I'm back from a chip plant that runs lamp-heated plasma deposition chambers. They need a spare wafer susceptor: the round plate that carries one 200 mm wafer, passes lamp heat from its back into the wafer and acts as the grounded electrode. It's a consumable, and they'd take 300 a year. They expect a mid-priced spare.

**Duty.** 25 to 475 °C, 1.3 to 13 mbar, about 500 W of radio frequency power. Gases are silane, TEOS and oxygen, with fluorine plasma cleans. It mustn't shed onto wafers, trap gas or invite arcing.

**Targets**
- Wafer covers the plate, hot and cold
- Wafer face flat within 0.15 mm
- Under 0.1 ohm to the ground tube
- At most 500 g, for the support arm

**Chamber interfaces, unchanged.** Positions are in mm from the plate's axis, seen from the arm side, with x along the short side of the lift pin rectangle.
- Alumina surround: 198 mm recess, measured cold
- Four 8 mm lift pins at (±14.6, ±35.2)
- Arm: round seat 22.2 mm across, 10.5 mm behind the face of the ceramic backing plate that supports the susceptor
- Slot in the arm, which sets the angle: 3 × 15 mm with square ends, centred at (0.77, −0.64), turned 40° clockwise from x
- Ground tube, 4.76 mm across, lying along the slot with its underside 5.65 mm beyond the seat
- Two vented M3 studs at (6.52, 2.04) and (−4.99, −3.33). Their flanges hold the arm and their nuts clamp the tube, all tightened to 0.4 N m. A conical spring washer under each flange and nut keeps 75 N over 0.3 mm of travel if the joint settles.
- Vented M3 thermocouple at (0, 7.5), finger tight, with a 2.3 mm probe reaching 11.5 mm in from the seat

We're a small machining shop for chamber spares. No die or mould pays back at this number, and one machinist has to handle the job in small batches.

## Design

**What heat and the clamp do to the plate**

The plate warms by 450 °C, so every fit has to work at both ends. I take 25 millionths per °C for aluminium and 7 for alumina.

The studs make the only large forces. At 0.4 N m an M3 stud pulls 0.4 / (0.2 × 0.003) = 667 N, so the two nuts put about 1,300 N on the ground contact. Once the hot metal has settled, the two nut washers keep 2 × 75 = 150 N there.

**One solid piece of pure aluminium**

1. *Material: aluminium 1050, bought as H14 plate.* It spreads heat well, carries the ground current and takes a clean anodic film. Stronger alloys such as 6061 contain elements that raise nodules in the film. A nickel alloy would stay strong when hot, but this volume of about 150 cm³ would weigh some 1.3 kg against the 500 g limit.

2. *Disc, hub and contact blade are cut from one blank.* A thin disc with a screwed-on hub would save metal: a 204 mm blank of 25.4 mm plate weighs about 2.2 kg, and most of it becomes chips. But the joint would sit in the ground path, trap gas and loosen as the soft metal creeps. A casting needs tooling, and its pores spoil the film.

**A disc that grows inside its recess**

3. *Diameter 194 mm.* It grows 194 × 0.000025 × 450 = 2.2 mm, to 196.2. That leaves (200 − 196.2) / 2 = 1.9 mm of wafer a side, against a notch of at most 1.25 mm and 0.3 mm of play in the slot. A 195 mm disc would leave 1.4 mm, too little for both. A 196 mm disc would leave 0.9 mm, less than the notch alone, and at 198.2 mm it would jam in a surround that is still cold. A smaller disc than 194 mm would leave more of the wafer's edge unheated.

4. *Thickness 5 mm.* The deepest drill points, in the stud holes, then stop 2.5 mm from the wafer face. At 4 mm only 1.5 mm would remain, and the disc would have half the bending stiffness. At 6 mm the plate would weigh about 484 g, almost the whole allowance, and respond more slowly to the lamps. The wafer face is plain, with no pocket or texture.

5. *Lift holes 10.2 mm, on a 76.2 mm circle.* Heat moves each hole outward by 38.1 × 0.000025 × 450 = 0.43 mm. Play in the slot can swing it sideways by about 0.27 mm and shift the plate 0.35 mm lengthwise. An 8 mm pin starts with 1.1 mm all round and keeps at least 0.2 mm. A 9 mm hole would start with 0.5 mm and could touch. Each hole has a 13 mm counterbore, 0.8 mm deep, on the hub side.

6. *Rounded edges where plasma reaches.* The rim has 0.8 mm radii and the hole mouths on the wafer face have 1 mm, because sharp edges concentrate the field and thin the film.

**Seat, key and ground contact in one small hub**

7. *Hub 22.2 mm across and 10.5 mm high.* Both sizes come from the arm and backing plate. A 0.6 mm root fillet suits a normal tool nose.

8. *Blade 14.3 × 2.9 × 6 mm.* It stands in the arm's slot, sets the angle and carries the current.
   - Thickness: 0.1 mm of play in the 3 mm slot. Film and growth leave about 0.06 mm when hot.
   - Length: it nearly fills the slot, because the section carries the clamp. 1,300 / (14.3 × 2.9) = 31 MPa, against a yield of 28 to 34 MPa for annealed pure aluminium, so it isn't shown to hold. A 10 mm blade would see 45 MPa.
   - Position: its middle lies midway between the studs, so the tip is loaded evenly.
   - Tip: a groove of 4.76 mm diameter, 0.35 mm deep, cradles the tube along the whole length. Its floor is 5.65 mm above the seat. A 0.15 mm lead-in eases the tip's long edges.

9. *Wire thread inserts in all three blind holes.* Bare threads in soft aluminium would gall. The studs get M3 × 9 inserts. The metal round each shears over about π × 3.65 × 9 × 0.75 = 77 mm², so one 667 N pull gives 8.7 MPa. If flange and nut pulls add up fully, it is 17 MPa, against a limit of 16 to 20, which leaves it in doubt. The finger-tight thermocouple needs only M3 × 6.

10. *Hole depths.* Threads run 1.5 mm deeper than each insert is long, and the 3.2 mm drill 3 mm deeper, which gives the tap room. The thermocouple's 2.5 mm well is 12 mm deep, so the 11.5 mm probe seats on the hub before it touches bottom. The fittings are vented, so the hub needs no vent holes.

**Keeping a soft disc flat: the making**

- Cut the blank from 25.4 mm plate. The finished height of 21.5 mm leaves room for a 3 mm holding land on the wafer side.
- Rough turn both sides, leaving about 0.5 mm on rim, back and hub.
- Anneal lying flat at 500 °C for two hours. This is hotter than service, so cutting and rolling stresses come out before the finish cuts.
- Finish the hub side, held by the land: turn hub, back and rim, then mill the blade and make the holes. The blade is open all round for the cutter.
- Turn the wafer face last, in full-circle soft jaws with the back supported, to 0.1 mm flat unclamped. Then round the hole mouths.
- Etch matt and anodise in sulphuric acid to about 0.012 mm. Leave the film unsealed, so that it holds little water. Mask the blade tip and threads: the film insulates.

**Bought parts**

Three tangless inserts to DIN 8140 in nickel-plated X-750: two M3 × 9 and one M3 × 6. There is no tang to break off in a blind hole.

**Order of assembly**

1. Strip the masks and wind each insert to 0.5 mm below the hub face.
2. Wash ultrasonically, bake in vacuum at 475 °C and double bag.
3. At the chamber, fit the backing plate, then the thermocouple.
4. Seat the blade in the slot, centre the hub on the arm's round seat and tighten the studs. A socket up to 8.5 mm across passes the blade.
5. Lay the tube in the cradle and tighten the clamp nuts.

**Check against the brief**

| Target | Verdict |
|---|---|
| Wafer covers plate | Met with the wafer centred: 3 mm a side cold, 1.9 mm hot. At the wafer's notch, 1.9 − 1.25 − 0.3 = 0.35 mm is left when hot for the placing of the wafer. How closely the chamber centres the wafer, and how well its less heated edge is coated, have to be checked |
| Flat within 0.15 mm | Specified at 0.1 mm; to be measured, and again after heating |
| Under 0.1 ohm | To be tested; the contact decides it |
| At most 500 g | Met, 405 g |
| 198 mm recess | Met, even with the plate hot and the surround still cold: (198 − 196.2) / 2 = 0.9 mm a side, against 0.3 mm of play in the slot |
| Lift pins | Met, at least 0.2 mm left |
| Seat, slot, tube, studs, thermocouple | Sizes met; the 0.4 N m clamp is not, as the groove's 37 MPa is above yield. A lower torque or a stronger alloy has to be settled, then tested |
| 475 °C, vacuum, gases, 500 W radio frequency | To be tested |
| No shedding, trapped gas or arcing | Provided for by vented fittings and radii, but the film crazes; to be tested |
| 300 a year, no dies | No dies: met, all is machined. About six plates a week for one machinist isn't shown; the hours per plate have to be worked out |
| Mid-priced | Not costed |

Weak spots that stay open:

- **The blade is near yield when tightened.** Annealed 1050 can yield nearer 28 MPa than 34, so the blade may take a slight set at once. The groove bears on only 2.48 × 14.3 = 35.5 mm², or 37 MPa, so its surface will bed in. The shear limit round the inserts then falls to about 16 MPa, just under their worst case of 17 MPa. Before release, the plant has to be asked whether a lower torque will do; otherwise the plate needs a stronger alloy that still takes a clean film.
- **The contact beds in when hot.** I estimate 0.04 mm in the first heat, within the washers' 0.3 mm. After that the blade carries 150 / 41.5 = 3.6 MPa and its groove 150 / 35.5 = 4.2 MPa, against an estimated 5 MPa. The metal round the stud inserts may bed in too, until the flange washers take over. Creep continues, so the nuts need retightening at planned maintenance. How often must be worked out from the creep rate and agreed with the plant.
- **The wafer's edge hangs over the plate.** It does so by 3 mm a side cold and 1.9 mm hot, and gets less heat there. How well it is coated is to be tested, and the plant must say how much of the edge it uses.
- **The film crazes at this heat.** The plate remains a consumable, but flakes could reach the wafer. Particle counts after heating and cleans must show how long the film lasts; if it sheds, its thickness or process must change.

design.py (build123d, millimetres) builds the pieces and their assembly, and ends with product, the parts list, where each made piece names the folder of its shop programs. Its other words: bodies: what moves as one, the first standing still; order: each copy with the way it comes from, and how far; part_of: the larger machine; yearly: how many are made in a year; spec: the ratings, loads, sizes and flows of such a product.

FILE: design.py
"""Susceptor of a lamp-heated plasma deposition chamber for 200 mm wafers, lying on its wafer face."""
import math

from build123d import *


# Disc: wafer chuck, 6 smaller across than its SEMI M1 wafer, whose notch must cover it hot too;
# it grows 2.2 at 475 C and needs a ceramic recess of 198
WAFER_D = 200
DISC_D = 194
DISC_T = 5  # flat on the wafer side, with no pocket or texture
FLATNESS = 0.1  # of the wafer face, unclamped
RIM_R = 0.8

# Hub: its end face seats on the web of the support arm
HUB_D = 22.2
HUB_H = 10.5
HUB_ROOT_R = 0.6
HUB_CHAMFER = 0.4
SEAT_Z = DISC_T + HUB_H

# Blade: keys the plate in the slot of the arm; its bare tip is the RF ground contact
SLOT_W = 3  # in the arm
SLOT_PLAY = 0.1  # 0.06 is left when anodised and hot
BLADE_L = 14.3
BLADE_T = SLOT_W - SLOT_PLAY
BLADE_H = 6
BLADE_SHIFT = 1  # along its length, from the axis
BLADE_ANGLE = -40
LEAD_IN = 0.15  # round the tip
TIP_Z = SEAT_Z + BLADE_H
CRADLE_D = 4.76  # takes a 3/16 inch ground tube
CRADLE_DEPTH = 0.35  # run along the whole tip

# Lift pin holes, straight through
LIFT_CIRCLE = 76.2
LIFT_ANGLE = 22.5  # each side of the y axis
LIFT_X = LIFT_CIRCLE * math.sin(math.radians(LIFT_ANGLE))
LIFT_Y = LIFT_CIRCLE * math.cos(math.radians(LIFT_ANGLE))
LIFT_D = 10.2
CBORE_D = 13
CBORE_DEPTH = 0.8
EDGE_BREAK = 0.25
MOUTH_R = 1  # against arcing, on the flat wafer face

# Blind holes in the hub; a socket 8.5 across fits on each, beside the blade and the other hexagons
FIX_CIRCLE = 12.7  # about the blade's middle, so that the ground clamp bears evenly along the tip
FIX_ANGLE = 65  # from the blade; two fixings, opposite each other
SENSOR_OFFSET = 7.5  # screw-in thermocouple behind the blade
WELL_D = 2.5
WELL_DEPTH = 12  # the thermocouple seats on the hub's face, and its tip stays off this floor
POINT_ANGLE = 118

# Wire thread inserts, DIN 8140, against galling in the soft metal
THREAD_D = 3  # ISO metric M3 for both studs and the thermocouple
PITCH = 0.5
FIX_INSERT_L = 3 * THREAD_D  # hot or cold, the two threads bear twice what the blade does
SENSOR_INSERT_L = 2 * THREAD_D
INSERT_SINK = PITCH
TAP_D = 3.65  # EG M3, the thread that takes an insert
TAP_DRILL = 3.2
TAP_MOUTH_D = 4
TAP_EXTRA = 3 * PITCH  # tapped deeper than the insert is long
DRILL_EXTRA = 6 * PITCH  # drilled deeper than the insert is long

# The chamber's two studs hold the hub on the arm by their flanges, and carry the nuts of the ground clamp.
# Tightening flattens a conical spring washer under each flange and nut. In the first heat the blade beds in
# by about 0.04, and from then on the washers keep seat and contact pressed
CLAMP_N = 1300  # at 0.4 N m a stud: 31 MPa in the blade, which yields at 34 cold
WASHER_N = 75  # each, over 0.3 of travel: 3.6 MPa in the blade, which yields at about 5 hot

BLADE_PLACE = Rot(Z=BLADE_ANGLE) * Pos(X=BLADE_SHIFT)
LIFT_HOLES = GridLocations(LIFT_X, LIFT_Y, 2, 2).locations
FIX_HOLES = [BLADE_PLACE * place for place in PolarLocations(FIX_CIRCLE / 2, 2, FIX_ANGLE)]
SENSOR_HOLES = [Location((0, SENSOR_OFFSET, 0))]
ON_BASE = (Align.CENTER, Align.CENTER, Align.MIN)
UNDER_TOP = (Align.CENTER, Align.CENTER, Align.MAX)


def point_length(d):
    """Length of a drill's point at diameter d."""
    return d / 2 / math.tan(math.radians(POINT_ANGLE / 2))


def drilled(d, depth):
    """The room that a drill leaves, with its point."""
    with BuildPart() as room:
        Cylinder(d / 2, depth, align=UNDER_TOP)
        with Locations((0, 0, -depth)):
            Cone(0, d / 2, point_length(d), align=UNDER_TOP)
    return room.part


def circles(part, d, z):
    """The round edges of diameter d at height z."""
    return [e for e in part.edges().filter_by(GeomType.CIRCLE)
            if abs(2 * e.radius - d) < 0.01 and abs(e.arc_center.Z - z) < 0.01]


def make_susceptor():
    with BuildPart() as susceptor:
        # Disc and hub
        Cylinder(DISC_D / 2, DISC_T, align=ON_BASE)
        fillet(susceptor.edges().filter_by(GeomType.CIRCLE), RIM_R)
        with BuildSketch(Plane.XY.offset(DISC_T)):
            Circle(HUB_D / 2)
        extrude(amount=HUB_H)
        fillet(circles(susceptor, HUB_D, DISC_T), HUB_ROOT_R)
        chamfer(circles(susceptor, HUB_D, SEAT_Z), HUB_CHAMFER)

        # Blade, with a lead-in, hollowed along its tip
        with Locations((0, 0, SEAT_Z)), Locations(BLADE_PLACE):
            Box(BLADE_L, BLADE_T, BLADE_H, align=ON_BASE)
        chamfer(susceptor.edges().group_by(Axis.Z)[-1], LEAD_IN)
        with Locations((0, 0, TIP_Z - CRADLE_DEPTH + CRADLE_D / 2)), Locations(BLADE_PLACE):
            Cylinder(CRADLE_D / 2, BLADE_L, rotation=(0, 90, 0), mode=Mode.SUBTRACT)

        # Lift pin holes
        with Locations((0, 0, DISC_T)), Locations(LIFT_HOLES):
            CounterBoreHole(LIFT_D / 2, CBORE_D / 2, CBORE_DEPTH)
        chamfer(circles(susceptor, CBORE_D, DISC_T) + circles(susceptor, LIFT_D, DISC_T - CBORE_DEPTH), EDGE_BREAK)
        fillet(circles(susceptor, LIFT_D, 0), MOUTH_R)

        # Tapped holes for the inserts
        for places, insert_l in ((FIX_HOLES, FIX_INSERT_L), (SENSOR_HOLES, SENSOR_INSERT_L)):
            with Locations((0, 0, SEAT_Z)), Locations(places):
                CounterSinkHole(TAP_D / 2, TAP_MOUTH_D / 2, insert_l + TAP_EXTRA, POINT_ANGLE)
                add(drilled(TAP_DRILL, insert_l + DRILL_EXTRA), mode=Mode.SUBTRACT)

        # Thermocouple well
        with Locations((0, 0, SEAT_Z)), Locations(SENSOR_HOLES):
            add(drilled(WELL_D, WELL_DEPTH), mode=Mode.SUBTRACT)
    return susceptor.part


def wire_insert(length):
    with BuildPart() as insert:
        with BuildSketch():
            Circle(TAP_D / 2)
            Circle(THREAD_D / 2, mode=Mode.SUBTRACT)
        extrude(amount=-length)
    return insert.part


def make_thread_insert():
    return wire_insert(FIX_INSERT_L)


def make_sensor_insert():
    return wire_insert(SENSOR_INSERT_L)


if __name__ == "__main__":
    susceptor, thread_insert, sensor_insert = make_susceptor(), make_thread_insert(), make_sensor_insert()
    sunk = Location((0, 0, SEAT_Z - INSERT_SINK))
    assembly = Compound(children=[
        Location((0, 0, 0)) * susceptor,  # Susceptor-1
        *[sunk * place * thread_insert for place in FIX_HOLES],  # Thread insert
        sunk * SENSOR_HOLES[0] * sensor_insert,  # Sensor insert-1
    ])


def bought_insert(length, grams):
    run = {"pitch": PITCH, "from": [0, 0, 0], "to": [0, 0, -length]}
    return {"bought": f"tangless wire thread insert DIN 8140 M{THREAD_D} x {length}, nickel plated",
            "material": "nickel alloy X-750", "finish": "nickel", "grams": grams,
            "threads": [{"male": True, "d": TAP_D, **run}, {"male": False, "d": THREAD_D, **run}]}


STUD_INSERTS = ["Thread insert-1", "Thread insert-2"]
INSERTS = [*STUD_INSERTS, "Sensor insert-1"]
BLADE_X, BLADE_Y, _ = BLADE_PLACE.position
product = {
    "name": "Anodised aluminium wafer susceptor",
    "yearly": 300,
    "part_of": "plasma deposition chamber",
    "pieces": {
        "Susceptor": {"folder": "susceptor", "material": "aluminium 1050-H14", "finish": "matt light grey anodised aluminium"},
        "Thread insert": bought_insert(FIX_INSERT_L, 0.15),
        "Sensor insert": bought_insert(SENSOR_INSERT_L, 0.1),
    },
    "bodies": {"plate": ["Susceptor-1", *INSERTS]},
    "order": [{"put": ["Susceptor-1"]},
              {"put": INSERTS, "from": [0, 0, 1], "travel": 20}],  # wound in after anodising, before the last wash and bake
    "spec": {
        "size": [DISC_D, DISC_D, TIP_Z], "grams": 405,
        "mates": [["Susceptor-1", f"wafer chuck {WAFER_D}", [0, 0, 0], [0, 0, -1]],
                  *[[copy, f"M3 vented stud, flange on a spring washer of {WASHER_N} N"] for copy in STUD_INSERTS],
                  ["Sensor insert-1", "M3 vented thermocouple fitting, finger tight"],
                  ["Susceptor-1", f"support arm seat {HUB_D}, slot {SLOT_W}", [0, 0, SEAT_Z], [0, 0, 1]],
                  ["Susceptor-1", f"ground contact cradle {CRADLE_D}, clamp on two spring washers of {WASHER_N} N",
                   [BLADE_X, BLADE_Y, TIP_Z - CRADLE_DEPTH], [0, 0, 1]]],
        "wafer": WAFER_D, "range_c": [25, 475],  # when hot, the disc rests on the chamber's backing plate
        "vacuum": ["Susceptor-1", *INSERTS],  # they stand in it and seal nothing
        "mbar": 1.3,  # the low end of a process range of 1.3 to 13
        "watts": 510,  # RF power of the plasma whose current it returns; it draws none itself
        "wetted": ["Susceptor-1", *INSERTS], "meets": ["SiH4", "TEOS", "O2 plasma", "NF3 plasma"],
        "loads": [{"on": "Susceptor-1", "newtons": CLAMP_N, "way": [0, 0, -1], "at": [BLADE_X, BLADE_Y, TIP_Z]}],
    },
}
